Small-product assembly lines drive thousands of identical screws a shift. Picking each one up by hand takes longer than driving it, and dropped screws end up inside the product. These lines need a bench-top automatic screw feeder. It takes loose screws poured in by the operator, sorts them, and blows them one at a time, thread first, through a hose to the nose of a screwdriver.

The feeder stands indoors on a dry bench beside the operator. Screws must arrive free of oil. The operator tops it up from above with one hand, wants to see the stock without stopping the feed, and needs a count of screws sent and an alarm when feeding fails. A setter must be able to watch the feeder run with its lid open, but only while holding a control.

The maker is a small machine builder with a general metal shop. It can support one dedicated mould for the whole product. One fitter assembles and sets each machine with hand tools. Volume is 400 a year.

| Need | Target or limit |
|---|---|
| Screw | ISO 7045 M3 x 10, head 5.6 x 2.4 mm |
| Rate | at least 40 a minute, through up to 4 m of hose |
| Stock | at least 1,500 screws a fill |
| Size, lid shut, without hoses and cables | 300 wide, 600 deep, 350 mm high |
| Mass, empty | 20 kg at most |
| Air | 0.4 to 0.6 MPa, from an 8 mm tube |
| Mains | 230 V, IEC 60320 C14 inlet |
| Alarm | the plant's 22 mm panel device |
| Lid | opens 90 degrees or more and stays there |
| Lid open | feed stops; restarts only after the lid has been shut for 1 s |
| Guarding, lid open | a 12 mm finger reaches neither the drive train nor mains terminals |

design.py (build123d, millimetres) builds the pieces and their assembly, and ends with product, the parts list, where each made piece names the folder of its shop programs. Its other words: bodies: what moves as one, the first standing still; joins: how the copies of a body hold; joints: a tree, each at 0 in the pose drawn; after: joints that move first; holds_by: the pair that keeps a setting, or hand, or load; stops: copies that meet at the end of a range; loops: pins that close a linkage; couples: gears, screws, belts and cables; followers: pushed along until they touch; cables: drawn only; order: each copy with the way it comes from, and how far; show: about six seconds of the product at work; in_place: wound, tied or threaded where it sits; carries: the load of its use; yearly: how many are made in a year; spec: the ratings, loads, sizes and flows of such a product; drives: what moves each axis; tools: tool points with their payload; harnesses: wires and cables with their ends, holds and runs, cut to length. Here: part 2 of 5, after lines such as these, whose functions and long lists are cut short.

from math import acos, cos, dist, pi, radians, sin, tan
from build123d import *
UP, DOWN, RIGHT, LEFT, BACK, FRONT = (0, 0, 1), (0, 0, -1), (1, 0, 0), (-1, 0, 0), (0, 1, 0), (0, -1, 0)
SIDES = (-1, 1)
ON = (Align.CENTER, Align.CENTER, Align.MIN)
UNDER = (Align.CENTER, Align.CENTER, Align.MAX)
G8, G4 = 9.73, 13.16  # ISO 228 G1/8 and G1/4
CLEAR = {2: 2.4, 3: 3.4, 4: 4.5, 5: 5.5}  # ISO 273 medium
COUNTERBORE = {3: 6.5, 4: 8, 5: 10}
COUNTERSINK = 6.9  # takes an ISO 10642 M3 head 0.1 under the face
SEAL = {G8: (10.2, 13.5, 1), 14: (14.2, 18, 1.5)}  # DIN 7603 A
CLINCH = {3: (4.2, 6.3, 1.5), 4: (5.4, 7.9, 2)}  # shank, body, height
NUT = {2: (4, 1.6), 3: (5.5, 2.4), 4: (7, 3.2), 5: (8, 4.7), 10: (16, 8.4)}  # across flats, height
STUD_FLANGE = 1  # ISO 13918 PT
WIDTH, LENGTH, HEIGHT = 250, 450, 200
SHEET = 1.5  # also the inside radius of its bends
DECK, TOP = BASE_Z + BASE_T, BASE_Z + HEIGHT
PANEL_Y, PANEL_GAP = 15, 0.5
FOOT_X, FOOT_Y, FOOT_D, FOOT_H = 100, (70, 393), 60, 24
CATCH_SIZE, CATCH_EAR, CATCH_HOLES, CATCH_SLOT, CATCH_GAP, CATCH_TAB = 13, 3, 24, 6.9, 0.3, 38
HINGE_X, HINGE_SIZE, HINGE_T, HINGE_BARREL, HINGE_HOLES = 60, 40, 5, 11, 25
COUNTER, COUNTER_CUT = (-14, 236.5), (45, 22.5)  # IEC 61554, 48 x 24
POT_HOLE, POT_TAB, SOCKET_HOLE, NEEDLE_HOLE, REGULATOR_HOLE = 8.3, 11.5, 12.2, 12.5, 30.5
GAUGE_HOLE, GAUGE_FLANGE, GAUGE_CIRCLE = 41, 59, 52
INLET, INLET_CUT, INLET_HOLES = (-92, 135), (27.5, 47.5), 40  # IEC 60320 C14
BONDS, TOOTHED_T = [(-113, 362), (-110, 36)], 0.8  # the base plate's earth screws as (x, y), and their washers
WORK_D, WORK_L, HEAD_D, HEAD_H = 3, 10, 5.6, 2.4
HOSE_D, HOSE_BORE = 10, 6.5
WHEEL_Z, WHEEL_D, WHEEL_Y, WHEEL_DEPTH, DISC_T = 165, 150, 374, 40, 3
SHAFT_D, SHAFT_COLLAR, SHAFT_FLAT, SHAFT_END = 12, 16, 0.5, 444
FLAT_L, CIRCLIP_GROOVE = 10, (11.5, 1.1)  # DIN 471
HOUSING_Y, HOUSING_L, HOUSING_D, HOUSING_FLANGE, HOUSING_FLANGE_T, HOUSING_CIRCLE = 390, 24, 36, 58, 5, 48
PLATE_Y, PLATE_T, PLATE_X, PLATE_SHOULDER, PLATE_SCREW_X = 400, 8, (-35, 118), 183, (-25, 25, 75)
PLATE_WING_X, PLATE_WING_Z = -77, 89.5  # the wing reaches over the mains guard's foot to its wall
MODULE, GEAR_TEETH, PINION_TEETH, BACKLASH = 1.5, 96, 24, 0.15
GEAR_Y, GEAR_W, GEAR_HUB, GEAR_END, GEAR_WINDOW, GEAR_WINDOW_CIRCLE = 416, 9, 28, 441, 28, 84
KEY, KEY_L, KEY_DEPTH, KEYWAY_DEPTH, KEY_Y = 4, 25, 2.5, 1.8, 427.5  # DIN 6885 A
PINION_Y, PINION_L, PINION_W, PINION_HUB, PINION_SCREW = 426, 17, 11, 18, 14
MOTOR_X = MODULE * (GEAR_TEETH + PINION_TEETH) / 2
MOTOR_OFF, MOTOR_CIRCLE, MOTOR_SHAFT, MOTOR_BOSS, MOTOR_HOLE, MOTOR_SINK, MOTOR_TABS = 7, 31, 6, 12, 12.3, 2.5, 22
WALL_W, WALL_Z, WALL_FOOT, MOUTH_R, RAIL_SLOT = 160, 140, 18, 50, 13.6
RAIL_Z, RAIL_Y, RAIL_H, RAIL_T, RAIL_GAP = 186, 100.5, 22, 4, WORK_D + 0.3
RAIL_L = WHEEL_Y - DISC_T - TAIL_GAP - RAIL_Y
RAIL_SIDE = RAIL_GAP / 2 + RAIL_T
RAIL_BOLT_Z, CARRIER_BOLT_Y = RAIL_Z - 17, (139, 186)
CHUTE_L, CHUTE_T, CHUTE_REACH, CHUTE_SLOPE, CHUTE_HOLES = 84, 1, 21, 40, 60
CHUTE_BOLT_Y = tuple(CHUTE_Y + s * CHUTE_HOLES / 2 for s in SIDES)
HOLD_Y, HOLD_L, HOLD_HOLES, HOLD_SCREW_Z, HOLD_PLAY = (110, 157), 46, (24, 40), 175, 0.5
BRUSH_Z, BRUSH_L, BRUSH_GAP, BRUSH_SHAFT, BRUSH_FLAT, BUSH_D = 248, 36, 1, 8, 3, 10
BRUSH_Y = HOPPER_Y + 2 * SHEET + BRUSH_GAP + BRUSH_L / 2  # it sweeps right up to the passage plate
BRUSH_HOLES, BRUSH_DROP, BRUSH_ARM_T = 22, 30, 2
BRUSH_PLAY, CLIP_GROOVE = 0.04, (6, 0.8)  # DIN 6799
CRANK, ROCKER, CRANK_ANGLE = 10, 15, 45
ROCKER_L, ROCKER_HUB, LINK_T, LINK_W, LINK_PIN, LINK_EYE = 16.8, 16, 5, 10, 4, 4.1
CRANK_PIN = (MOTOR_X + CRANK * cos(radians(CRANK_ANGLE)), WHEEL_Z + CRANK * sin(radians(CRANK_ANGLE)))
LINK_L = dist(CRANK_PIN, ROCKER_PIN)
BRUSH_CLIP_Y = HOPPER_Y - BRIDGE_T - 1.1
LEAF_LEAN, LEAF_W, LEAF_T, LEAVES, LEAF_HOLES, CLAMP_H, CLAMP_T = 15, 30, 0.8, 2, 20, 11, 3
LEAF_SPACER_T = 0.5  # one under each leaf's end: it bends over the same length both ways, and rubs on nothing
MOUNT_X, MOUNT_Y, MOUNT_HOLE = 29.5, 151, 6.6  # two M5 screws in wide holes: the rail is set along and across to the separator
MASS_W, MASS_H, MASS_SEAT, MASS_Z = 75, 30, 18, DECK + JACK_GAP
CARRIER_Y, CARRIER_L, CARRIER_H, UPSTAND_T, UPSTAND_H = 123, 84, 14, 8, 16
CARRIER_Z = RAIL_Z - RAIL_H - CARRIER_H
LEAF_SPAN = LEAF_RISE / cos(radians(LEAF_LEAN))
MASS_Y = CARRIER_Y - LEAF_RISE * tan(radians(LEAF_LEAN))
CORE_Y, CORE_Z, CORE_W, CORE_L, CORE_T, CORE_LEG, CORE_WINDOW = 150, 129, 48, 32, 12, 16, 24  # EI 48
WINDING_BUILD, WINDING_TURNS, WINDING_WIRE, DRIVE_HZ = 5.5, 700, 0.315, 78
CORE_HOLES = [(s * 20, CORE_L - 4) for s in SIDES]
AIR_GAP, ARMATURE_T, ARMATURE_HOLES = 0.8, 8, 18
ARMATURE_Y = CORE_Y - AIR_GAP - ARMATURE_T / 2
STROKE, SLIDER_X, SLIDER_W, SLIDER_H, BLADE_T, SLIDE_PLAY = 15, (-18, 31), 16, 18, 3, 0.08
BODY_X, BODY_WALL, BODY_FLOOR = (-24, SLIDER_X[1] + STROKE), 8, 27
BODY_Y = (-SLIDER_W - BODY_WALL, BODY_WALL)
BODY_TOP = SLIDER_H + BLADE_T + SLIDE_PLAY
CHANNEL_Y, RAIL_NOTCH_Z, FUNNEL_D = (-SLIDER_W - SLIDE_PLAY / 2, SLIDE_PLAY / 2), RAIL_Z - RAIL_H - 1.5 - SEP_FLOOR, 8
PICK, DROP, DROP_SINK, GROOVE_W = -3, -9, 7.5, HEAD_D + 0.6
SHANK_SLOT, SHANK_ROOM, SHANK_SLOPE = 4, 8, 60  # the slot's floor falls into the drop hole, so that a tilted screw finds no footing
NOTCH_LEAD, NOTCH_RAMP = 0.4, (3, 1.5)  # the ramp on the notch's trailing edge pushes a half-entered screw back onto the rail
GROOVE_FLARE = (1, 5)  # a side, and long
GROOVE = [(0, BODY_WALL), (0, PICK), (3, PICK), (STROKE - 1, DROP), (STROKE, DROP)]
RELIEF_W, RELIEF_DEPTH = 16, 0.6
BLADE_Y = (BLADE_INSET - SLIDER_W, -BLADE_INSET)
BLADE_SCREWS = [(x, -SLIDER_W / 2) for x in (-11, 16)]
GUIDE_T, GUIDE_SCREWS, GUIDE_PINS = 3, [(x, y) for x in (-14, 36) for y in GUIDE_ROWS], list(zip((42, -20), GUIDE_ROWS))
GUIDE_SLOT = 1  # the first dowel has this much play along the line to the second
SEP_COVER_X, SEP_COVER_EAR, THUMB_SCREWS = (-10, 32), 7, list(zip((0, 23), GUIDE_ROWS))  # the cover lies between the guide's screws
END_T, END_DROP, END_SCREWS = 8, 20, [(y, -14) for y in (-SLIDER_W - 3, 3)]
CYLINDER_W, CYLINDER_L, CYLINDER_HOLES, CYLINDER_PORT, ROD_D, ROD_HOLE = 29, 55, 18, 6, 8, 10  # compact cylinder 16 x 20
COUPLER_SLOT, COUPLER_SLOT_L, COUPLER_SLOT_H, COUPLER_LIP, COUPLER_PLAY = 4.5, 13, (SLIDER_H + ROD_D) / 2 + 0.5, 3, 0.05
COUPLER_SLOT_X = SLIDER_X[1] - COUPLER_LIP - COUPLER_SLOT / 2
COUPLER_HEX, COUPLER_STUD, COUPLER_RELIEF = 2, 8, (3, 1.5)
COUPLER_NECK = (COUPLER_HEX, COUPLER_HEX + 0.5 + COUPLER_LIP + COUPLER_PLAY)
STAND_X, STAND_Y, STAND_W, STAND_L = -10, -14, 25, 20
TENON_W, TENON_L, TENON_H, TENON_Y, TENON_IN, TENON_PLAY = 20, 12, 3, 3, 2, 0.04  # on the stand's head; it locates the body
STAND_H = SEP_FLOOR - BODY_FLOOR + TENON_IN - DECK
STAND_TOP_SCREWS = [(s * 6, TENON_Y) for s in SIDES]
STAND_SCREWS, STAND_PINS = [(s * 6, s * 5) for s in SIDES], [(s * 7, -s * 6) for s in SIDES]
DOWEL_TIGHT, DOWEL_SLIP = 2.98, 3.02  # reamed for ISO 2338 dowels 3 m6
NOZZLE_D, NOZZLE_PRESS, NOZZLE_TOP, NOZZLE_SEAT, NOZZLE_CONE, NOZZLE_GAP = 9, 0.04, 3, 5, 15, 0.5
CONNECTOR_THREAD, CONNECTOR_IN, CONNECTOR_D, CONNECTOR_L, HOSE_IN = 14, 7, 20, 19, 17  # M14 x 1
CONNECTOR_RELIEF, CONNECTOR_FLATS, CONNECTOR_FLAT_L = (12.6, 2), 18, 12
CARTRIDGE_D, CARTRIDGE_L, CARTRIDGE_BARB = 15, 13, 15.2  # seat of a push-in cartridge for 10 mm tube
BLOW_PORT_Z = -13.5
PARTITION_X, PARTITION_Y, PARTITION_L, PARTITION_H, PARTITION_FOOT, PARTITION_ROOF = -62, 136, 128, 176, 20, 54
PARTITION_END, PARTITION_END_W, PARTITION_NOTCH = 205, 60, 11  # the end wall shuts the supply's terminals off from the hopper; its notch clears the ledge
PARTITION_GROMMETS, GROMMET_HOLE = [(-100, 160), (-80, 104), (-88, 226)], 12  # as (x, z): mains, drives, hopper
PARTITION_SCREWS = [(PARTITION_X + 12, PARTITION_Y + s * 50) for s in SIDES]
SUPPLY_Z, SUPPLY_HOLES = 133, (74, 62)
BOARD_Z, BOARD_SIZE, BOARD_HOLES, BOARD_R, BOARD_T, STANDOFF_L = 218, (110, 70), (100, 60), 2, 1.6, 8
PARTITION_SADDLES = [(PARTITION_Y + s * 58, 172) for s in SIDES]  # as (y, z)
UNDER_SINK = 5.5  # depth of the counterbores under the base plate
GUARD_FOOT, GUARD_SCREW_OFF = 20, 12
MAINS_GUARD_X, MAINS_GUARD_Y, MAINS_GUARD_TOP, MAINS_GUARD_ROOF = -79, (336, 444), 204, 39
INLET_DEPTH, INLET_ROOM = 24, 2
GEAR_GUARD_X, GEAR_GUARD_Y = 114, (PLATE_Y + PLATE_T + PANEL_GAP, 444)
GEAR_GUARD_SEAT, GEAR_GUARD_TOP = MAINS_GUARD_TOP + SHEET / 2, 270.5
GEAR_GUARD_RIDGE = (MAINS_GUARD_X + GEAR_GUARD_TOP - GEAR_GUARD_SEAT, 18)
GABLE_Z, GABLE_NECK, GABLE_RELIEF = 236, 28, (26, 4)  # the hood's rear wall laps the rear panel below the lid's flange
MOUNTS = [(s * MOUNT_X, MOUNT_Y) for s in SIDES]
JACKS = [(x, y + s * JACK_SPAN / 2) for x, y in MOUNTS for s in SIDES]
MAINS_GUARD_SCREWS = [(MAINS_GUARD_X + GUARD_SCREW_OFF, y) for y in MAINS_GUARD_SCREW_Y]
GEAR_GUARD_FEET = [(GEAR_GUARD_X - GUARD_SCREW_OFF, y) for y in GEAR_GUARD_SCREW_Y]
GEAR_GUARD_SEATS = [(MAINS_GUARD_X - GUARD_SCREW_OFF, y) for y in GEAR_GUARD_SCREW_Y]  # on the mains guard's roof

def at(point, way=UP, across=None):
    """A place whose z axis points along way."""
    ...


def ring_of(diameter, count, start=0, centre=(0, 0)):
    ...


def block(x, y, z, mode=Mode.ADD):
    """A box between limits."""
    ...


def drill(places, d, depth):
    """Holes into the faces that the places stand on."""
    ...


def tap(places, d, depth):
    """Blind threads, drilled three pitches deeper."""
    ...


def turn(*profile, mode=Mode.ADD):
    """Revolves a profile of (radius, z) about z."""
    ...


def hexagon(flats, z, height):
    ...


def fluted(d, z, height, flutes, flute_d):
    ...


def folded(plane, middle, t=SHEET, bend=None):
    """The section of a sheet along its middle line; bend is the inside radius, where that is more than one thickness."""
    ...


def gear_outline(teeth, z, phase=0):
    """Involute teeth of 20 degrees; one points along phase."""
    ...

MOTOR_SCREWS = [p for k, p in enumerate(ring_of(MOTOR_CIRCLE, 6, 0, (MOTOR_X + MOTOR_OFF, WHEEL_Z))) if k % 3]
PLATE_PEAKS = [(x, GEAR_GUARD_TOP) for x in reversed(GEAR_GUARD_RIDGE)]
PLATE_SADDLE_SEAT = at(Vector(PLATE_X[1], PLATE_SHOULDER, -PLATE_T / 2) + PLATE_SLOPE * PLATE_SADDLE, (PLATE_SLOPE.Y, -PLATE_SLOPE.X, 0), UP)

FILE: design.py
def make_bearing_plate():
    """Front face at z = 0, y as the height over the floor. It follows the gear guard's outline, and is its front wall."""
    (left, right), wing = PLATE_X, [(PLATE_WING_X, z) for z in (GEAR_GUARD_SEAT + PLATE_WING_X - MAINS_GUARD_X, PLATE_WING_Z)]
    with BuildPart() as plate:
        with BuildSketch() as outline:
            Polygon((left, DECK), (right, DECK), (right, PLATE_SHOULDER), *PLATE_PEAKS, *wing, align=None)
            fillet(outline.vertices().sort_by(Axis.Y)[2:], 8)
        extrude(amount=-PLATE_T)
        for points, d in (([(0, WHEEL_Z)], HOUSING_D), (ring_of(HOUSING_CIRCLE, 4, 45, (0, WHEEL_Z)), 4), ([(MOTOR_X, WHEEL_Z)], MOTOR_HOLE), ([(0, BRUSH_Z)], BUSH_D)):
            drill(points, d, PLATE_T)
        with Locations(*[at((x, y, -PLATE_T), DOWN) for x, y in MOTOR_SCREWS]):
            CounterBoreHole(CLEAR[3] / 2, COUNTERBORE[3] / 2, MOTOR_SINK, PLATE_T)
        tap([at((x, DECK, -PLATE_T / 2), FRONT) for x in PLATE_SCREW_X], 4, 13)
        tap([PLATE_SADDLE_SEAT], 3, 7.5)
    return plate.part


def make_gear():
    """The front face of its teeth is z = 0."""
    with BuildPart() as gear:
        extrude(gear_outline(GEAR_TEETH, 0), GEAR_W, dir=DOWN)
        Cylinder(GEAR_HUB / 2, GEAR_END - GEAR_Y, align=UNDER)
        Cylinder(8.5, GEAR_Y - HOUSING_Y - HOUSING_L, align=ON)  # bears on the inner ring
        with BuildSketch():
            Circle(SHAFT_D / 2)
            Rectangle(KEY, SHAFT_D / 2 + KEYWAY_DEPTH, align=(Align.CENTER, Align.MIN))  # keyway to DIN 6885
            with PolarLocations(GEAR_WINDOW_CIRCLE / 2, 6, 30):
                Circle(GEAR_WINDOW / 2)
        extrude(amount=GEAR_END - GEAR_Y, both=True, mode=Mode.SUBTRACT)
    return gear.part


def make_pinion():
    """Its rear face, which carries the brush's crank pin, is z = 0."""
    with BuildPart() as pinion:
        extrude(gear_outline(PINION_TEETH, 0, 180 / PINION_TEETH), PINION_W, dir=UP)
        Cylinder(PINION_HUB / 2, PINION_L, align=ON)
        drill([(0, 0, PINION_L)], MOTOR_SHAFT, PINION_L)
        drill([at((-PINION_HUB / 2, 0, PINION_SCREW), LEFT)], 4, PINION_HUB / 2)
        tap([at((CRANK_PIN[0] - MOTOR_X, CRANK_PIN[1] - WHEEL_Z, 0), DOWN)], 3, 8)
    return pinion.part


def make_link():
    with BuildPart() as link:
        with BuildSketch():
            with Locations((LINK_L / 2, 0)):
                SlotCenterToCenter(LINK_L, LINK_W)
            with Locations((0, 0), (LINK_L, 0)):
                Circle(LINK_EYE / 2, mode=Mode.SUBTRACT)
        extrude(amount=LINK_T)
    return link.part


def make_rocker():
    hub, eye = ROCKER_HUB / 2, LINK_W / 2
    lean = acos((hub - eye) / ROCKER)
    with BuildPart() as rocker:
        with BuildSketch():
            Circle(hub)
            with Locations((ROCKER, 0)):
                Circle(eye)
            Polygon(*[(x + r * cos(lean), s * r * sin(lean)) for x, r, s in ((0, hub, -1), (ROCKER, eye, -1), (ROCKER, eye, 1), (0, hub, 1))], align=None)
            Circle(BRUSH_SHAFT / 2, mode=Mode.SUBTRACT)
        extrude(amount=ROCKER_L)
        drill([at((0, hub, ROCKER_L / 2), BACK)], 4, hub)
        tap([at((ROCKER, 0, 0), DOWN)], 3, 9)
    return rocker.part


def make_brush_shaft():
    """z = 0 at its rear end."""
    r, groove, brush = (BRUSH_SHAFT - BRUSH_PLAY) / 2, PINION_Y - BRUSH_CLIP_Y, PINION_Y - BRUSH_Y
    root, width = CLIP_GROOVE
    with BuildPart() as shaft:
        turn((0, 0), (r, 0), (r, groove), (root / 2, groove), (root / 2, groove + width), (r, groove + width), (r, groove + 3), (0, groove + 3))
        chamfer([shaft.edges().filter_by(GeomType.CIRCLE).sort_by(Axis.Z)[k] for k in (0, -1)], 0.5)
        block((BRUSH_FLAT, r), (-r, r), (brush - BRUSH_L / 2 - 1, brush + BRUSH_L / 2 + 1), Mode.SUBTRACT)
        drill([at((BRUSH_FLAT, 0, brush + s * BRUSH_HOLES / 2), RIGHT) for s in SIDES], 3, BRUSH_SHAFT)
        with Locations(Rot(0, 0, CRANK_ANGLE)):  # flat for the rocker's set screw
            block((-r, r), (BRUSH_SHAFT / 2 - SHAFT_FLAT, r), ((ROCKER_L - FLAT_L) / 2, (ROCKER_L + FLAT_L) / 2), Mode.SUBTRACT)
    return shaft.part


def make_brush_arm():
    with BuildPart() as arm:
        with BuildSketch():
            with Locations((0, -BRUSH_DROP / 2 - 1)):
                RectangleRounded(BRUSH_L, BRUSH_DROP + 12, 3)
            with GridLocations(BRUSH_HOLES, 0, 2, 1):
                Circle(CLEAR[3] / 2, mode=Mode.SUBTRACT)
                with Locations((0, -BRUSH_DROP)):
                    SlotCenterToCenter(3, CLEAR[3], rotation=90, mode=Mode.SUBTRACT)
        extrude(amount=BRUSH_ARM_T)
    return arm.part


# Rail and vibrator

LEAF_OUT = Vector(0, -cos(radians(LEAF_LEAN)), sin(radians(LEAF_LEAN)))  # the way the rail is thrown


def leaf_seats(y, z):
    """The middles of a block's two leaning end faces, each looking out."""
    return [at((0, y, z), tuple(LEAF_OUT)), at((0, y + CARRIER_L, z), tuple(-LEAF_OUT))]


def leaning_block(width, height, seat):
    """A block whose end faces lean as the leaves do; the front one's screws lie seat above the origin."""
    low, high = ((z - seat) * tan(radians(LEAF_LEAN)) for z in (0, height))
    with BuildSketch(Plane.YZ) as side:
        Polygon((low, 0), (CARRIER_L + low, 0), (CARRIER_L + high, height), (high, height), align=None)
    extrude(side.sketch, width / 2, both=True)
    tap([face * Pos(s * LEAF_HOLES / 2, 0) for face in leaf_seats(0, seat) for s in SIDES], 4, 12)


def make_countermass():
    with BuildPart() as mass:
        leaning_block(MASS_W, MASS_H, MASS_SEAT)
        drill([(x, y - MASS_Y, MASS_H) for x, y in MOUNTS], MOUNT_HOLE, MASS_H)
        drill([(x, y - MASS_Y, MASS_H) for x, y in JACKS], 8, MASS_H)
        tap([(x, CORE_Y + y - MASS_Y, MASS_H) for x, y in CORE_HOLES], 3, 5.5)
    return mass.part


def make_rail_carrier():
    outer = RAIL_SIDE + UPSTAND_T
    with BuildPart() as carrier:
        leaning_block(LEAF_W, CARRIER_H, CARRIER_H / 2)
        block((RAIL_SIDE, outer), (7, CARRIER_L - 3), (CARRIER_H, CARRIER_H + UPSTAND_H))
        drill([at((outer, y - CARRIER_Y, RAIL_BOLT_Z - CARRIER_Z), RIGHT) for y in CARRIER_BOLT_Y], 3, UPSTAND_T)
        drill([at((outer, y + hole - CARRIER_Y, HOLD_SCREW_Z - CARRIER_Z), RIGHT) for y in HOLD_Y for hole in HOLD_HOLES], 3, UPSTAND_T)
        tap([at((s * ARMATURE_HOLES / 2, ARMATURE_Y - CARRIER_Y, 0), DOWN) for s in SIDES], 4, 10)
    return carrier.part


def make_leaf():
    with BuildPart() as leaf:
        with BuildSketch():
            RectangleRounded(LEAF_W, LEAF_SPAN + CLAMP_H, 1)
            with GridLocations(LEAF_HOLES, LEAF_SPAN, 2, 2):
                Circle(CLEAR[4] / 2, mode=Mode.SUBTRACT)
        extrude(amount=LEAF_T)
    return leaf.part


def leaf_pad(t):
    with BuildPart() as pad:
        with BuildSketch():
            RectangleRounded(LEAF_W, CLAMP_H, 1)
            with GridLocations(LEAF_HOLES, 0, 2, 1):
                Circle(CLEAR[4] / 2, mode=Mode.SUBTRACT)
        extrude(amount=t)
    return pad.part


def make_leaf_clamp():
    return leaf_pad(CLAMP_T)


def make_leaf_spacer():
    return leaf_pad(LEAF_SPACER_T)


def make_magnet_core():
    with BuildPart() as core:
        block((-CORE_W / 2, CORE_W / 2), (0, CORE_L), (0, CORE_T))
        for s in SIDES:
            block((s * CORE_LEG / 2, s * CORE_LEG), (0, CORE_WINDOW), (0, CORE_T), Mode.SUBTRACT)
        drill([(x, y, CORE_T) for x, y in CORE_HOLES], CLEAR[3], CORE_T)
    return core.part


def make_coil_former():
    with BuildPart() as former:
        Box(CORE_LEG + 2, CORE_T + 2, CORE_WINDOW - 1, align=ON)
        with Locations((0, 0, 0), (0, 0, CORE_WINDOW - 2)):
            Box(CORE_LEG + 15, CORE_T + 15, 1, align=ON)
        Box(CORE_LEG + 0.2, CORE_T + 0.2, CORE_WINDOW, align=ON, mode=Mode.SUBTRACT)
    return former.part


def make_winding():
    with BuildPart() as winding:
        with BuildSketch():
            RectangleRounded(CORE_LEG + 2 + 2 * WINDING_BUILD, CORE_T + 2 + 2 * WINDING_BUILD, WINDING_BUILD)
            Rectangle(CORE_LEG + 2, CORE_T + 2, mode=Mode.SUBTRACT)
        extrude(amount=CORE_WINDOW - 3)
    return winding.part


def sleeve(bore, outside, height):
    with BuildPart() as ring:
        with BuildSketch():
            Circle(outside / 2)
            Circle(bore / 2, mode=Mode.SUBTRACT)
        extrude(amount=height)
    return ring.part


def make_core_post():
    return sleeve(CLEAR[3], 8, CORE_Z - MASS_Z - MASS_H)


def make_armature():
    with BuildPart() as armature:
        Box(CORE_W, ARMATURE_T, CARRIER_Z - CORE_Z, align=UNDER)
        drill([(s * ARMATURE_HOLES / 2, 0) for s in SIDES], CLEAR[4], CARRIER_Z - CORE_Z)
    return armature.part


def make_rail_strip():
    """x runs along the rail, y = 0 is its top edge."""
    with BuildPart() as strip:
        block((0, RAIL_L), (-RAIL_H, 0), (0, RAIL_T))
        drill([(y - RAIL_Y, RAIL_BOLT_Z - RAIL_Z, RAIL_T) for y in CARRIER_BOLT_Y + CHUTE_BOLT_Y], CLEAR[3], RAIL_T)
    return strip.part


def make_rail_spacer():
    return sleeve(3.2, 6, RAIL_GAP)


def make_chute():
    """It lies against the rail at x = 0; z = 0 is the rail's top."""
    x = CHUTE_T / 2
    with BuildPart() as chute:
        extrude(folded(Plane.XZ, [(x, -RAIL_H), (x, 0), (x + CHUTE_REACH, CHUTE_REACH * tan(radians(CHUTE_SLOPE)))], CHUTE_T), CHUTE_L / 2, both=True)
        drill([at((CHUTE_T, s * CHUTE_HOLES / 2, RAIL_BOLT_Z - RAIL_Z), RIGHT) for s in SIDES], CLEAR[3], CHUTE_T)
    return chute.part


def make_hold_down():
    """The origin lies on the rail's top, in its middle."""
    x, z = RAIL_SIDE + UPSTAND_T + SHEET / 2, HEAD_H + HOLD_PLAY + SHEET / 2
    with BuildPart() as plate:
        extrude(folded(Plane.XZ, [(-HEAD_D / 2, z), (x, z), (x, HOLD_SCREW_Z - RAIL_Z - 7)]), HOLD_L, dir=BACK)
        with BuildSketch(Plane.YZ.offset(x)):
            with Locations(*[(y, HOLD_SCREW_Z - RAIL_Z) for y in HOLD_HOLES]):
                SlotCenterToCenter(3, CLEAR[3], rotation=90)
        extrude(amount=SHEET, both=True, mode=Mode.SUBTRACT)
    return plate.part


# Separator

def make_separator_stand():
    with BuildPart() as stand:
        Box(STAND_W, STAND_L, STAND_H - TENON_H, align=ON)
        with BuildSketch(Plane.XY.offset(STAND_H)):
            with Locations((0, TENON_Y)):
                RectangleRounded(TENON_W - TENON_PLAY, TENON_L, 4)
        extrude(amount=-TENON_H)
        tap([(x, y, STAND_H) for x, y in STAND_TOP_SCREWS], 4, 12)
        tap([at((x, y, 0), DOWN) for x, y in STAND_SCREWS], 5, 13)
        drill([at((x, y, 0), DOWN) for x, y in STAND_PINS], DOWEL_SLIP, 7.5)
        drill([at((x, y, 0), DOWN) for x, y in STAND_PINS], 2.8, 9)
    return stand.part


def make_separator_body():
    """z = 0 is the floor of the slider's channel."""
    drop, port = (STROKE, DROP), [at((STROKE, BODY_Y[0], BLOW_PORT_Z), FRONT)]
    below = [at((*drop, -BODY_FLOOR), DOWN)]
    with BuildPart() as body:
        block(BODY_X, BODY_Y, (-BODY_FLOOR, BODY_TOP))
        block(BODY_X, CHANNEL_Y, (0, BODY_TOP), Mode.SUBTRACT)
        with BuildSketch(Plane.XZ):  # the rail ends in this notch
            with Locations((0, BODY_TOP)):
                RectangleRounded(RAIL_SLOT, 2 * (BODY_TOP - RAIL_NOTCH_Z), 2.5)
        extrude(amount=BODY_WALL, dir=BACK, mode=Mode.SUBTRACT)
        with BuildSketch(Plane.XY.offset(-BODY_FLOOR)):  # slides over the stand's tenon, up to its end
            with Locations((STAND_X, STAND_Y + TENON_Y - TENON_L / 2)):
                RectangleRounded(TENON_W, 2 * STAND_L, 3.5, align=(Align.CENTER, Align.MIN))
        extrude(amount=TENON_IN, mode=Mode.SUBTRACT)
        with Locations(drop):
            CounterSinkHole(HOSE_BORE / 2, FUNNEL_D / 2, BODY_FLOOR, 90)
        drill(below, NOZZLE_D, BODY_FLOOR - NOZZLE_TOP)
        drill(below, CONNECTOR_THREAD - 1, BODY_FLOOR - NOZZLE_TOP - NOZZLE_SEAT)  # air chamber
        drill(below, CONNECTOR_THREAD, CONNECTOR_IN + 1)
        drill(port, G8, 7)
        drill(port, 8.8, DROP - BODY_Y[0])
        with Locations(*[(STAND_X + x, STAND_Y + y) for x, y in STAND_TOP_SCREWS]):
            CounterBoreHole(CLEAR[4] / 2, COUNTERBORE[4] / 2, UNDER_SINK, BODY_FLOOR)
        tap([(x, y, BODY_TOP) for x, y in GUIDE_SCREWS + THUMB_SCREWS], 3, 8)
        drill([(x, y, BODY_TOP) for x, y in GUIDE_PINS], DOWEL_TIGHT, 6)
        drill([(x, y, BODY_TOP) for x, y in GUIDE_PINS], 2.8, 7.5)
        tap([at((x, y, z), way) for x, way in zip(BODY_X, (LEFT, RIGHT)) for y, z in END_SCREWS], 4, 9)
    return body.part


def keyhole(width, z, depth):
    """The slot along which the shank runs from the rail to the drop hole, with the ramp on its trailing edge."""
    edge, (long, deep) = -RAIL_GAP / 2, NOTCH_RAMP
    block((-width / 2, width / 2), (DROP, 0), (z - depth, z), Mode.SUBTRACT)
    with BuildSketch(Plane.XY.offset(z)) as ramp:
        Polygon((edge, 0), (edge - long, 0), (edge, -deep), align=None)
    extrude(ramp.sketch, -depth, mode=Mode.SUBTRACT)
    drill([(0, DROP, z)], HOSE_BORE, z)


SHANK_FLOOR = Pos(0, 0, SLIDER_H - SHANK_ROOM) * Rot(SHANK_SLOPE - 90, 0, 0)  # at the floor's upper end; -z runs down it
SHANK_FLOOR_L = (SLIDER_H - SHANK_ROOM) / sin(radians(SHANK_SLOPE))


def make_slider():
    with BuildPart() as slider:
        block(SLIDER_X, (-SLIDER_W, 0), (0, SLIDER_H))
        keyhole(SHANK_SLOT, SLIDER_H, SHANK_ROOM)
        upper, lower = ((SHANK_FLOOR * Pos(0, -SHANK_SLOT / 2, z)).position for z in (0, -SHANK_FLOOR_L))
        drill([SHANK_FLOOR * Pos(0, -SHANK_SLOT / 2, 1)], SHANK_SLOT, SHANK_FLOOR_L + 1)
        with BuildSketch(Plane.YZ):
            Polygon((upper.Y, upper.Z), (lower.Y, upper.Z), (lower.Y, lower.Z), align=None)
        extrude(amount=SHANK_SLOT / 2, both=True, mode=Mode.SUBTRACT)
        with BuildSketch():  # the coupler floats in this slot
            with Locations((COUPLER_SLOT_X, -SLIDER_W / 2)):
                SlotOverall(COUPLER_SLOT_L, COUPLER_SLOT, rotation=90)
                Rectangle(COUPLER_SLOT + COUPLER_LIP, COUPLER_SLOT, align=(Align.MIN, Align.CENTER))
        extrude(amount=COUPLER_SLOT_H, mode=Mode.SUBTRACT)
        tap([(x, y, SLIDER_H) for x, y in BLADE_SCREWS], 3, 7)
    return slider.part


def make_separating_plate():
    with BuildPart() as plate:
        block(SLIDER_X, BLADE_Y, (0, BLADE_T))
        keyhole(RAIL_GAP + 0.1, BLADE_T, BLADE_T)
        chamfer(plate.edges().filter_by(Axis.Z).sort_by_distance((RAIL_GAP / 2, 0, 0))[0], NOTCH_LEAD)  # lead-in toward the rail
        with Locations((0, DROP, BLADE_T)):  # leads the head into the drop hole
            CounterSinkHole(HOSE_BORE / 2, DROP_SINK / 2, BLADE_T, 90)
        with Locations(*[(x, y, BLADE_T) for x, y in BLADE_SCREWS]):
            CounterSinkHole(CLEAR[3] / 2, COUNTERSINK / 2, BLADE_T, 90)
    return plate.part


GUIDE_SLOT_PLACE = at(GUIDE_PINS[0], UP, tuple(Vector(GUIDE_PINS[0]) - Vector(GUIDE_PINS[1])))


def make_head_guide():
    """Its slanted groove steers the head along the keyhole as the slider moves; the mouth is flared toward the rail.
    A round hole locates it on the dowel by the mouth, and a slot on the other keeps it from turning."""
    half, (wide, long) = GROOVE_W / 2, GROOVE_FLARE
    with BuildPart() as guide:
        block(BODY_X, BODY_Y, (0, GUIDE_T))
        drill([(x, y, GUIDE_T) for x, y in GUIDE_SCREWS + THUMB_SCREWS], CLEAR[3], GUIDE_T)
        drill([(*GUIDE_PINS[1], GUIDE_T)], DOWEL_SLIP, GUIDE_T)
        with BuildSketch(GUIDE_SLOT_PLACE):
            SlotCenterToCenter(GUIDE_SLOT, DOWEL_SLIP)
        extrude(amount=GUIDE_T, mode=Mode.SUBTRACT)
        with BuildSketch():
            with BuildLine():
                Polyline(*GROOVE)
                offset(amount=half)
            make_face()
        extrude(amount=GUIDE_T, both=True, mode=Mode.SUBTRACT)
        with BuildSketch():
            Polygon((-half, BODY_WALL - long), (half, BODY_WALL - long), (half + wide, BODY_WALL), (-half - wide, BODY_WALL), align=None)
        extrude(amount=GUIDE_T, mode=Mode.SUBTRACT)
        with BuildSketch():  # clears the rail
            with Locations((0, BODY_WALL)):
                RectangleRounded(RELIEF_W, 2 * BODY_WALL, 2)
        extrude(amount=RELIEF_DEPTH, mode=Mode.SUBTRACT)
    return guide.part


def make_separator_cover():
    """The roof of the groove. Two thumb screws hold it, finger-tight; it comes off to clear a jam while the guide stays set."""
    (left, right), (near, far) = SEP_COVER_X, BODY_Y
    with BuildPart() as cover:
        with BuildSketch():
            with Locations((left, near)):
                Rectangle(right - left, far - near, align=Align.MIN)
            with Locations(*THUMB_SCREWS):
                Circle(SEP_COVER_EAR)
                Circle(CLEAR[3] / 2, mode=Mode.SUBTRACT)
        extrude(amount=GUIDE_T)
    return cover.part


def end_blank(top):
    """An end plate: x across the body from the slider's rear face, y up from the channel's floor."""
    with BuildPart() as plate:
        block(BODY_Y, (-END_DROP, top), (0, END_T))
        chamfer(plate.edges().filter_by(Axis.Z), 1)
        drill([(y, z, END_T) for y, z in END_SCREWS], CLEAR[4], END_T)
    return plate.part


def make_cylinder_plate():
    with BuildPart() as plate:
        add(end_blank((SLIDER_H + CYLINDER_W) / 2 + 1))
        with Locations(at((-SLIDER_W / 2, SLIDER_H / 2, 0), DOWN)):
            Hole(ROD_HOLE / 2)
            with GridLocations(CYLINDER_HOLES, CYLINDER_HOLES, 2, 2):
                CounterBoreHole(CLEAR[4] / 2, COUNTERBORE[4] / 2, 4.5, END_T)
    return plate.part


def make_stop_plate():
    with BuildPart() as plate:
        add(end_blank(SLIDER_H + BLADE_T))
        drill([(-SLIDER_W / 2, SLIDER_H / 2, END_T)], 5, END_T)
    return plate.part


def make_coupler():
    """Its M4 stud seats on the piston rod at z = 0."""
    r, (collar, head), (root, relief) = ROD_D / 2, COUPLER_NECK, COUPLER_RELIEF
    end = head + COUPLER_SLOT - 2 * COUPLER_PLAY
    with BuildPart() as coupler:
        turn((0, -COUPLER_STUD), (root / 2, -COUPLER_STUD), (2, 0.5 - COUPLER_STUD), (2, -relief), (root / 2, -relief), (root / 2, 0),
             (r, 0), (r, collar), (2, collar), (2, head), (r, head), (r, end), (0, end))
        for s in SIDES:  # spanner flats
            block((-r, r), (s * (r - SHAFT_FLAT), s * r), (0, collar), Mode.SUBTRACT)
    return coupler.part


def make_nozzle():
    """Pressed into the body; the air leaves between its cone and the hose connector's."""
    r, straight, cone = (NOZZLE_D + NOZZLE_PRESS) / 2, BODY_FLOOR - CONNECTOR_IN - NOZZLE_TOP, 3.5
    with BuildPart() as nozzle:
        turn((HOSE_BORE / 2, 0), (HOSE_BORE / 2, -straight - cone), (r - cone * tan(radians(NOZZLE_CONE)), -straight - cone), (r, -straight), (r, -0.5), (r - 0.2, 0))
    return nozzle.part


def make_hose_connector():
    """Its sealing ring lies on z = 0. The hose butts on a shoulder of its own bore; the cartridge grips and seals it from outside."""
    mouth, r, socket, (root, relief) = NOZZLE_D / 2 + NOZZLE_GAP, CONNECTOR_THREAD / 2, HOSE_D / 2 + 0.05, CONNECTOR_RELIEF
    top = CONNECTOR_IN + SEAL[CONNECTOR_THREAD][2]
    throat = top - (mouth - HOSE_BORE / 2) / tan(radians(NOZZLE_CONE))
    with BuildPart() as connector:
        turn((mouth, top), (HOSE_BORE / 2, throat), (HOSE_BORE / 2, HOSE_IN - CONNECTOR_L), (socket, HOSE_IN - CONNECTOR_L),
             (socket, CARTRIDGE_L - CONNECTOR_L), (CARTRIDGE_D / 2, CARTRIDGE_L - CONNECTOR_L), (CARTRIDGE_D / 2, -CONNECTOR_L),
             (CONNECTOR_D / 2, -CONNECTOR_L), (CONNECTOR_D / 2, 0), (root / 2, 0), (root / 2, relief), (r, relief), (r, top - 0.7), (r - 0.7, top))
        chamfer(connector.edges().filter_by(GeomType.CIRCLE).group_by(Axis.Z)[0], 0.5)
        for s in SIDES:  # spanner flats
            block((s * CONNECTOR_FLATS / 2, s * CONNECTOR_D), (-r, r), (-CONNECTOR_L, CONNECTOR_FLAT_L - CONNECTOR_L), Mode.SUBTRACT)
    return connector.part


# Electrics and guards

def make_partition():
    """Supply and board hang on its face x = 0, under its roof and ahead of its end wall."""
    x, z, end, bend = SHEET / 2, PARTITION_H - SHEET / 2, PARTITION_END - PARTITION_Y, 2 * SHEET
    with BuildPart() as partition:
        extrude(folded(Plane.XZ.offset(PARTITION_L / 2), [(PARTITION_FOOT, SHEET / 2), (x, SHEET / 2), (x, z), (-PARTITION_ROOF, z)]), PARTITION_L / 2 + end - bend, dir=BACK)
        with BuildSketch(Plane.XZ.offset(bend - end)):  # the end wall's bend, which stops short of those of foot and roof
            with Locations((x, PARTITION_H / 2)):
                Rectangle(SHEET, PARTITION_H - 4 * bend)
        revolve(axis=Axis((-SHEET, end - bend, 0), UP), revolution_arc=90)
        with BuildSketch(Plane.XZ.offset(-end)):
            Polygon((-SHEET, PANEL_GAP), (-SHEET, PARTITION_H), (-PARTITION_ROOF, PARTITION_H), (-PARTITION_ROOF, PARTITION_H - PARTITION_NOTCH),
                    (-PARTITION_END_W, PARTITION_H - PARTITION_NOTCH), (-PARTITION_END_W, PANEL_GAP), align=None)
            with Locations(*[(u - PARTITION_X, height - DECK) for u, height in PARTITION_GROMMETS]):
                Circle(GROMMET_HOLE / 2, mode=Mode.SUBTRACT)
        extrude(amount=SHEET, dir=FRONT)
        drill([(u - PARTITION_X, v - PARTITION_Y, SHEET) for u, v in PARTITION_SCREWS], CLEAR[4], SHEET)
        with BuildSketch(Plane.YZ):
            for height, holes, d in ((SUPPLY_Z, SUPPLY_HOLES, CLEAR[3]), (BOARD_Z, BOARD_HOLES, CLINCH[3][0])):
                with Locations((0, height - DECK)):
                    with GridLocations(*holes, 2, 2):
                        Circle(d / 2)
            with Locations(*[(y - PARTITION_Y, height - DECK) for y, height in PARTITION_SADDLES]):
                Circle(CLINCH[3][0] / 2)
        extrude(amount=SHEET, mode=Mode.SUBTRACT)
    return partition.part


def make_mains_guard():
    """A wall and a roof over the inlet and the earth stud; its foot stands on z = 0."""
    (near, far), z = MAINS_GUARD_Y, MAINS_GUARD_TOP - DECK - SHEET / 2
    notch_y, notch_z = LENGTH - INLET_DEPTH - INLET_ROOM, INLET[1] + INLET_CUT[1] / 2 + INLET_ROOM - DECK
    with BuildPart() as guard:
        extrude(folded(Plane.XZ, [(GUARD_FOOT, SHEET / 2), (0, SHEET / 2), (0, z), (-MAINS_GUARD_ROOF, z)]), far - near, dir=BACK)
        with BuildSketch(Plane.YZ):  # clears the inlet's body
            with Locations((far - near, 0)):
                RectangleRounded(2 * (far - notch_y), 2 * notch_z, INLET_ROOM)
        extrude(amount=GUARD_FOOT, both=True, mode=Mode.SUBTRACT)
        drill([(x - MAINS_GUARD_X, y - near, SHEET) for x, y in MAINS_GUARD_SCREWS], CLEAR[4], SHEET)
        drill([(x - MAINS_GUARD_X, y - near, MAINS_GUARD_TOP - DECK) for x, y in GEAR_GUARD_SEATS], CLINCH[4][0], SHEET)
    return guard.part


def make_gear_guard():
    """A hood with 45 degree slopes over gears, link and rocker, from the mains guard's roof to the base plate at z = 0.
    The bearing plate shuts its front; a folded gable and the rear panel shut its back."""
    (near, far), (left, right), (relief, relief_depth) = GEAR_GUARD_Y, GEAR_GUARD_RIDGE, GABLE_RELIEF
    seat, top, foot = GEAR_GUARD_SEAT - DECK, GEAR_GUARD_TOP - DECK, SHEET / 2
    middle = [(MAINS_GUARD_X - GUARD_FOOT, seat), (MAINS_GUARD_X, seat), (left, top), (right, top),
              (GEAR_GUARD_X, top - GEAR_GUARD_X + right), (GEAR_GUARD_X, foot), (GEAR_GUARD_X - GUARD_FOOT, foot)]
    depth, centre, shoulder, hem = far - near, (left + right) / 2, top - 2.5 * SHEET, GABLE_Z - DECK
    eaves = top - (SHEET / 2 + PANEL_GAP) / sin(radians(45))
    neck = [(depth - relief_depth, top), (depth - SHEET / 2, top), (depth - SHEET / 2, shoulder)]
    with BuildPart() as guard:
        extrude(folded(Plane.XZ, middle), depth, dir=BACK)
        with BuildSketch(Plane.XZ.offset(-depth)):  # corner reliefs, through the ridge's two bends
            with Locations((centre, top)):
                Rectangle(relief, relief, rotation=45)
        extrude(amount=relief_depth, mode=Mode.SUBTRACT)
        extrude(folded(Plane.YZ.offset(centre), neck), GABLE_NECK / 2, both=True)
        with BuildSketch(Plane.XZ.offset(-depth)) as gable:
            Polygon(*[(x + s * (eaves - z), z) for x, s, z in ((left, -1, shoulder), (left, -1, hem), (right, 1, hem), (right, 1, shoulder))], align=None)
            fillet(gable.vertices().group_by(Axis.Y)[0], SHEET)
        extrude(gable.sketch, SHEET, dir=FRONT)
        drill([(x, y - near, seat + SHEET / 2) for x, y in GEAR_GUARD_SEATS], CLEAR[4], SHEET)
        drill([(x, y - near, SHEET) for x, y in GEAR_GUARD_FEET], CLINCH[4][0], SHEET)
    return guard.part


def make_control_board():
    with BuildPart() as board:
        with BuildSketch():
            RectangleRounded(*BOARD_SIZE, BOARD_R)
            with GridLocations(*BOARD_HOLES, 2, 2):
                Circle(1.6, mode=Mode.SUBTRACT)
        extrude(amount=BOARD_T)
    return board.part


# Bought fasteners; a screw bears on the work at z = 0 and points to -z

HEX_KEY = {3: 2.5, 4: 3, 5: 4}
SMALL_HEX_KEY = {3: 2, 4: 2.5}
PAN_HEAD = {2: (4, 1.6), 3: (5.6, 2.4), 4: (8, 3.1)}


def shank(d, length):
    turn((0, 0), (0, -length), (0.38 * d, -length), (d / 2, 0.12 * d - length), (d / 2, 0))

def key_socket(flats, z, depth):
    with BuildSketch(Plane.XY.offset(z)) as section:
        RegularPolygon(flats / 2, 6, major_radius=False)
    extrude(section.sketch, -depth, mode=Mode.SUBTRACT)


def make_cap_screw(d, length):
    with BuildPart() as screw:
        Cylinder(0.75 * d + 0.5, d, align=ON)
        chamfer(screw.edges().sort_by(Axis.Z)[-1], 0.09 * d)
        shank(d, length)
        key_socket(HEX_KEY[d], d, 0.55 * d)
    return screw.part


def make_pan_screw(d, length):
    head, height = PAN_HEAD[d]
    with BuildPart() as screw:
        Cylinder(head / 2, height, align=ON)
        fillet(screw.edges().sort_by(Axis.Z)[-1], 0.55 * height)
        shank(d, length)
        with Locations(Pos(0, 0, height), Pos(0, 0, height) * Rot(0, 0, 90)):
            Box(0.5 * head, 0.2 * d, 0.6 * height, align=UNDER, mode=Mode.SUBTRACT)
    return screw.part


def make_button_head_screw(d, length):
    with BuildPart() as screw:
        with BuildSketch(Plane.XZ):
            with BuildLine():
                flats = Polyline((0.39 * d, 0.55 * d), (0, 0.55 * d), (0, 0), (0.95 * d, 0), (0.95 * d, 0.08 * d))
                RadiusArc(flats @ 1, flats @ 0, -d)
            make_face()
        revolve(axis=Axis.Z)
        shank(d, length)
        key_socket(SMALL_HEX_KEY[d], 0.55 * d, 0.35 * d)
    return screw.part


def make_countersunk_screw(d, length):
    with BuildPart() as screw:
        Cone(d / 2, 1.12 * d, 0.62 * d, align=UNDER)
        shank(d, length)
        key_socket(SMALL_HEX_KEY[d], 0, 0.44 * d)
    return screw.part


def make_set_screw(d, length):
    with BuildPart() as screw:
        shank(d, length)
        key_socket(d / 2, 0, d / 2)
    return screw.part


def make_thumb_screw():
    with BuildPart() as screw:
        fluted(12, 0, 2.5, 24, 0.8)
        shank(3, 12)
    return screw.part


def make_shoulder_screw():
    with BuildPart() as screw:
        turn((0, 0), (LINK_PIN / 2, 0), (LINK_PIN / 2, 6), (3.5, 6), (3.5, 9), (0, 9))
        shank(3, 7)
        key_socket(2, 9, 2)
    return screw.part


def make_nut(d, flats=None, height=None):
    flats, height = (flats, height) if flats else NUT[d]
    edge = min(0.06 * flats, height / 4)
    with BuildPart() as nut:
        hexagon(flats, 0, height)
        turn((d / 2, 0), (0.48 * flats, 0), (0.6 * flats, edge), (0.6 * flats, height - edge), (0.48 * flats, height), (d / 2, height), mode=Mode.INTERSECT)
    return nut.part


def make_flange_nut():
    with BuildPart() as nut:
        add(make_nut(4, 7, 4.6))
        turn((2, 0), (5, 0), (5, 0.8), (3.4, 1.5), (2, 1.5))
    return nut.part


def make_clinch_nut(d):
    neck, body, height = CLINCH[d]
    with BuildPart() as nut:
        turn((d / 2, -0.9), (neck / 2, -0.9), (neck / 2, 0), (body / 2, 0), (body / 2, height), (d / 2, height))
    return nut.part


def make_toothed_washer():
    with BuildPart() as washer:
        add(sleeve(4.3, 8, TOOTHED_T))
        with PolarLocations(4, 8):
            Box(2, 1.2, TOOTHED_T, align=ON, mode=Mode.SUBTRACT)
    return washer.part


def make_pin(d, length):
    with BuildPart() as pin:
        Cylinder(d / 2, length, align=ON)
        chamfer(pin.edges().sort_by(Axis.Z)[-1], 0.1 * d)
    return pin.part


def make_weld_stud():
    with BuildPart() as pin:
        turn((0, 0), (2.75, 0), (2.75, STUD_FLANGE), (1.8, STUD_FLANGE), (1.8, 2), (2, 2), (2, 9.6), (1.6, 10), (0, 10))
    return pin.part


def make_clip(groove, outside, t, gap):
    with BuildPart() as clip:
        add(sleeve(groove, outside, t))
        block((-gap / 2, gap / 2), (-outside, 0), (0, t), Mode.SUBTRACT)
    return clip.part


def make_key():
    with BuildPart() as key:
        with BuildSketch():
            SlotOverall(KEY_L, KEY)
        extrude(amount=KEY)
    return key.part


def make_bush():
    with BuildPart() as bush:
        turn((BRUSH_SHAFT / 2 + 0.02, -6.5), (BUSH_D / 2, -6.5), (BUSH_D / 2, 0), (7.5, 0), (7.5, 1), (BRUSH_SHAFT / 2 + 0.02, 1))
    return bush.part


# Bought units of the cabinet; panel parts have the panel's face at z = 0

def make_foot_pad():
    with BuildPart() as pad:
        turn((0, 0), (FOOT_D / 2, 0), (FOOT_D / 2 - 1, 15), (12, FOOT_H), (0, FOOT_H))
        fillet(pad.edges().filter_by(GeomType.CIRCLE).sort_by(Axis.Z)[1], 8)
        fillet(pad.edges().filter_by(GeomType.CIRCLE).sort_by(Axis.Z)[0], 1.5)
        drill([(0, 0, FOOT_H)], 10, 12)
    return pad.part


def make_foot_stud():
    with BuildPart() as stud:
        turn((0, FOOT_H - 12), (5, FOOT_H - 12), (5, DECK - 1), (4, DECK), (0, DECK))
        hexagon(16, FOOT_H, 8)
    return stud.part


def make_hinge_leaf(side):
    """The pin runs along y; the fixed leaf, side -1, carries it."""
    r, half, split = HINGE_BARREL / 2, HINGE_SIZE / 2, 4.8
    low, high = (-half, split) if side < 0 else (split + 0.2, half)
    with BuildPart() as leaf:
        block((side * (r + 0.3), side * half), (-half, half), (0, HINGE_T))
        fillet(leaf.edges().filter_by(Axis.Z).sort_by(lambda e: side * e.center().X)[-2:], 3)
        block((0, side * (r + 0.3)), (low, high), (0, HINGE_T))
        with Locations(at((0, low, r), BACK)):
            Cylinder(r, high - low, align=ON)
            Cylinder(2.5 if side < 0 else 2.52, HINGE_SIZE - 0.5, align=ON, mode=Mode.ADD if side < 0 else Mode.SUBTRACT)
        with Locations(*[(side * HINGE_HOLES / 2, s * HINGE_HOLES / 2, HINGE_T) for s in SIDES]):
            CounterSinkHole(2.15, 4.48, HINGE_T, 90)
    return leaf.part


def make_catch_housing():
    """It seats on z = 0; the poles end at y = 0"""
    with BuildPart() as housing:
        with BuildSketch():
            with Locations((0, CATCH_SLOT)):
                RectangleRounded(32, 12.2, 3)
                with GridLocations(CATCH_HOLES, 0, 2, 1):
                    SlotOverall(6, 3.5, rotation=90, mode=Mode.SUBTRACT)
        extrude(amount=CATCH_EAR)
        block((-7.5, 7.5), (0.8, CATCH_SIZE), (0, CATCH_SIZE))
        block((-5.5, 5.5), (0, 10.8), (2, 11), Mode.SUBTRACT)
    return housing.part


def make_catch_magnet():
    with BuildPart() as magnet:
        block((-5.5, 5.5), (0, 10.8), (2, 11))
        block((-5.5, 5.5), (0, 2), (3.5, 9.5), Mode.SUBTRACT)
    return magnet.part


def make_alarm_body():
    with BuildPart() as body:
        turn((0, -38), (10, -38), (10, -16), (11, -16), (11, 0), (15, 0), (15, 7), (14.5, 8), (0, 8))
        for s in SIDES:  # screw terminals
            block((s * 2, s * 8), (-3, 3), (-38, -34), Mode.SUBTRACT)
    return body.part


def make_alarm_lens():
    with BuildPart() as lens:
        turn((0, 8), (14, 8), (13.5, 18), (0, 18))
        fillet(lens.edges().sort_by(Axis.Z)[-1], 2.5)
        with BuildSketch(Plane.XY.offset(18)):  # two fans, and a ring round the sound hole
            Circle(9)
            Circle(4.5, mode=Mode.SUBTRACT)
            with PolarLocations(0, 2, -45):
                Rectangle(10, 10, align=Align.MIN, mode=Mode.SUBTRACT)
            Circle(3)
        extrude(amount=-0.6, mode=Mode.SUBTRACT)
        drill([(0, 0, 18)], 2.5, 4)  # sound hole
    return lens.part


def make_ring_nut(thread, outside, height):
    with BuildPart() as nut:
        fluted(outside, 0, height, 24, 1.6)
        drill([(0, 0, height)], thread, height)
    return nut.part


POT_LUGS = (-7.5, 0, 7.5)


def make_potentiometer():
    with BuildPart() as pot:
        turn((0, -11.5), (12, -11.5), (12, -SHEET), (4, -SHEET), (4, 6.5), (3.03, 6.5), (3.03, -6), (0, -6))
        block((POT_TAB - 0.7, POT_TAB + 0.3), (-1, 1), (-2, -0.2))
        for x in POT_LUGS:
            block((x - 1.5, x + 1.5), (-22, -8), (-6, -5.5))
    return pot.part


def make_dial():
    with BuildPart() as dial:
        add(sleeve(POT_HOLE, 38, 0.5))
        with Locations(Pos(0, 0, 0.5)):
            with PolarLocations(16.5, 21, -60, 300, endpoint=True):
                Box(3, 0.5, 0.2, align=UNDER, mode=Mode.SUBTRACT)
    return dial.part


KNOB_H = 19


def make_knob():
    with BuildPart() as knob:
        turn((0, 1.5), (13, 1.5), (13, 4), (9, 8), (0, 8))
        fluted(20, 4, KNOB_H - 4, 10, 4)
        block((-12.5, -8), (-1, 1), (4, KNOB_H))  # pointer rib
        drill([(0, 0, KNOB_H)], 15, 0.5)
        drill([at((0, 0, 1.5), DOWN)], 14, 5.5)
        drill([at((0, 0, 1.5), DOWN)], 6, 15)
        drill([at((0, 10, 12), BACK)], 3, 10)
    return knob.part


SOCKET_PINS = ring_of(5.4, 4, 45)


def make_socket_shell():
    with BuildPart() as shell:
        turn((4.8, -8), (6, -8), (6, -3.5), (7.5, -3.5), (7.5, -SHEET), (6, -SHEET), (6, 7.6), (5.6, 8), (4.8, 8))
        block((-1.1, 1.1), (4, 5.4), (0, 8), Mode.SUBTRACT)
    return shell.part


def make_socket_insert():
    with BuildPart() as insert:
        turn((0, -8), (4.8, -8), (4.8, -0.5), (0, -0.5))
        with Locations(*[(x, y, -11.5) for x, y in SOCKET_PINS]):
            Cylinder(0.5, 17.5, align=ON)
    return insert.part


PLUG_L = 33


def make_plug():
    with BuildPart() as plug:
        fluted(15, 3, 8.5, 24, 1)
        drill([at((0, 0, 3), DOWN)], 12, 5)
        turn((0, -0.4), (4.65, -0.4), (4.65, 11.5), (5.5, 11.5), (5.5, 12.5), (6.5, 12.5), (6.5, PLUG_L - 12), (4.5, PLUG_L - 8), (4.5, PLUG_L), (0, PLUG_L))
        block((-7, 7), (-2.5, 2.5), (PLUG_L - 6, PLUG_L - 1))  # cable clamp
        with Locations(*[at((s * 5.2, 2.5, PLUG_L - 3.5), BACK) for s in SIDES]):
            Cylinder(1.6, 1.2, align=ON)
        drill([(0, 0, PLUG_L)], 5.2, 12)
        drill([at((x, y, -0.4), DOWN) for x, y in SOCKET_PINS], 1.06, 8)
    return plug.part


def make_counter():
    w, h = COUNTER_CUT
    with BuildPart() as counter:
        with BuildSketch():
            RectangleRounded(48, 24, 1)
        extrude(amount=4)
        chamfer(counter.faces().sort_by(Axis.Z)[-1].edges(), 0.6)
        block((-20.5, 19), (-7, 7), (3.4, 4), Mode.SUBTRACT)
        block((-11, 17), (-4.5, 4.5), (2, 4), Mode.SUBTRACT)
        block((-19, -14.5), (-4, 4), (3.4, 4.8))  # reset key
        Box(w - 0.2, h - 0.3, 48, align=UNDER)
        for s in SIDES:  # snap clips
            with BuildSketch(Plane.XZ):
                Polygon((s * (w / 2 - 0.5), -SHEET - 0.05), (s * (w / 2 + 0.6), -SHEET - 0.05), (s * (w / 2 - 0.5), -9), align=None)
            extrude(amount=4, both=True)
    return counter.part


def make_counter_display():
    with BuildPart() as display:
        block((-11, 17), (-4.5, 4.5), (2, 2.8))
    return display.part


def make_gauge_case():
    with BuildPart() as case:
        turn((0, -20), (20.2, -20), (20.2, 0), (GAUGE_FLANGE / 2, 0), (GAUGE_FLANGE / 2, 0.8), (GAUGE_FLANGE / 2 - 0.7, 1.5), (23.5, 1.5), (23.5, 4.5), (22.5, 5.5), (20, 5.5), (20, 3.5), (19.5, 3.5), (19.5, 0), (0, 0))
        hexagon(12, -25, 5)
        turn((1, -33), (G8 / 2, -33), (G8 / 2, -25), (1, -25))
        drill([(x, y, 1.5) for x, y in ring_of(GAUGE_CIRCLE, 3, 90)], CLEAR[2], 1.5)
    return case.part


def make_gauge_dial():
    with BuildPart() as dial:
        add(sleeve(1.6, 39, 1))
        with Locations(Pos(0, 0, 1)):
            with PolarLocations(16, 11, -45, 270, endpoint=True):
                Box(3.6, 0.5, 0.2, align=UNDER, mode=Mode.SUBTRACT)
            with PolarLocations(16.8, 10, -31.5, 243, endpoint=True):
                Box(2, 0.3, 0.2, align=UNDER, mode=Mode.SUBTRACT)
    return dial.part


def make_gauge_pointer():
    with BuildPart() as pointer:
        with BuildSketch(Plane.XY.offset(1.8)):
            Polygon((-9, -1.1), (16, -0.25), (16, 0.25), (-9, 1.1), align=None)
            Circle(1.8)
        extrude(amount=0.5)
        Cylinder(0.75, 1.8, align=ON)
    return pointer.part


def disc(d, z, t):
    with BuildPart() as plate:
        with Locations((0, 0, z)):
            Cylinder(d / 2, t, align=ON)
    return plate.part


NEEDLE_PORT, NEEDLE_BODY = -12.5, 36
REGULATOR_PORT, REGULATOR_BODY = -32, 40


def make_needle_valve():
    ports = [at((s * NEEDLE_BODY / 2, 0, NEEDLE_PORT), (s, 0, 0)) for s in SIDES]
    with BuildPart() as valve:
        block((-NEEDLE_BODY / 2, NEEDLE_BODY / 2), (-9, 9), (-22, -SHEET))
        chamfer(valve.edges().filter_by(Axis.X), 1)
        turn((0, -SHEET), (6, -SHEET), (6, 6), (5, 7), (0, 7))
        drill([(0, 0, 7)], 5, 20)
        drill(ports, G8, 8)
        drill(ports, 3, NEEDLE_BODY / 2)
    return valve.part


def make_needle():
    with BuildPart() as needle:
        turn((0, -10), (1, -6), (2.5, -6), (2.5, 20), (0, 20))
        fluted(10, 20, 6, 20, 0.8)
    return needle.part


def make_regulator_body():
    half = REGULATOR_BODY / 2
    ports, gauge = [at((s * half, 0, REGULATOR_PORT), (s, 0, 0)) for s in SIDES], [at((0, half, REGULATOR_PORT), BACK)]
    with BuildPart() as body:
        block((-half, half), (-half, half), (-46, -18))
        chamfer(body.edges().filter_by(Axis.Z), 5)
        hexagon(22, -52, 6)
        drill(ports, G4, 12.5)
        drill(gauge, G8, 8.5)
        drill(ports, 6, half)
        drill(gauge, 3, half)
    return body.part


def make_regulator_bonnet():
    with BuildPart() as bonnet:
        turn((0, -18), (19.5, -18), (19.5, -SHEET), (15, -SHEET), (15, 9), (13, 11), (13, 16), (10, 16), (10, 30), (0, 30))
    return bonnet.part


def make_regulator_knob():
    with BuildPart() as knob:
        turn((10.05, 16.2), (13.2, 16.2), (12.7, 37), (0, 37), (0, 30.05), (10.05, 30.05))
        fillet(knob.edges().sort_by(Axis.Z)[-1], 2)
        with Locations((0, 0, 21)):
            with PolarLocations(13.7, 12):
                Cylinder(1.6, 20, align=ON, mode=Mode.SUBTRACT)
        drill([(0, 0, 37)], 17, 0.5)
    return knob.part


FILTER_BODY, BOWL_THREAD = 40, 34
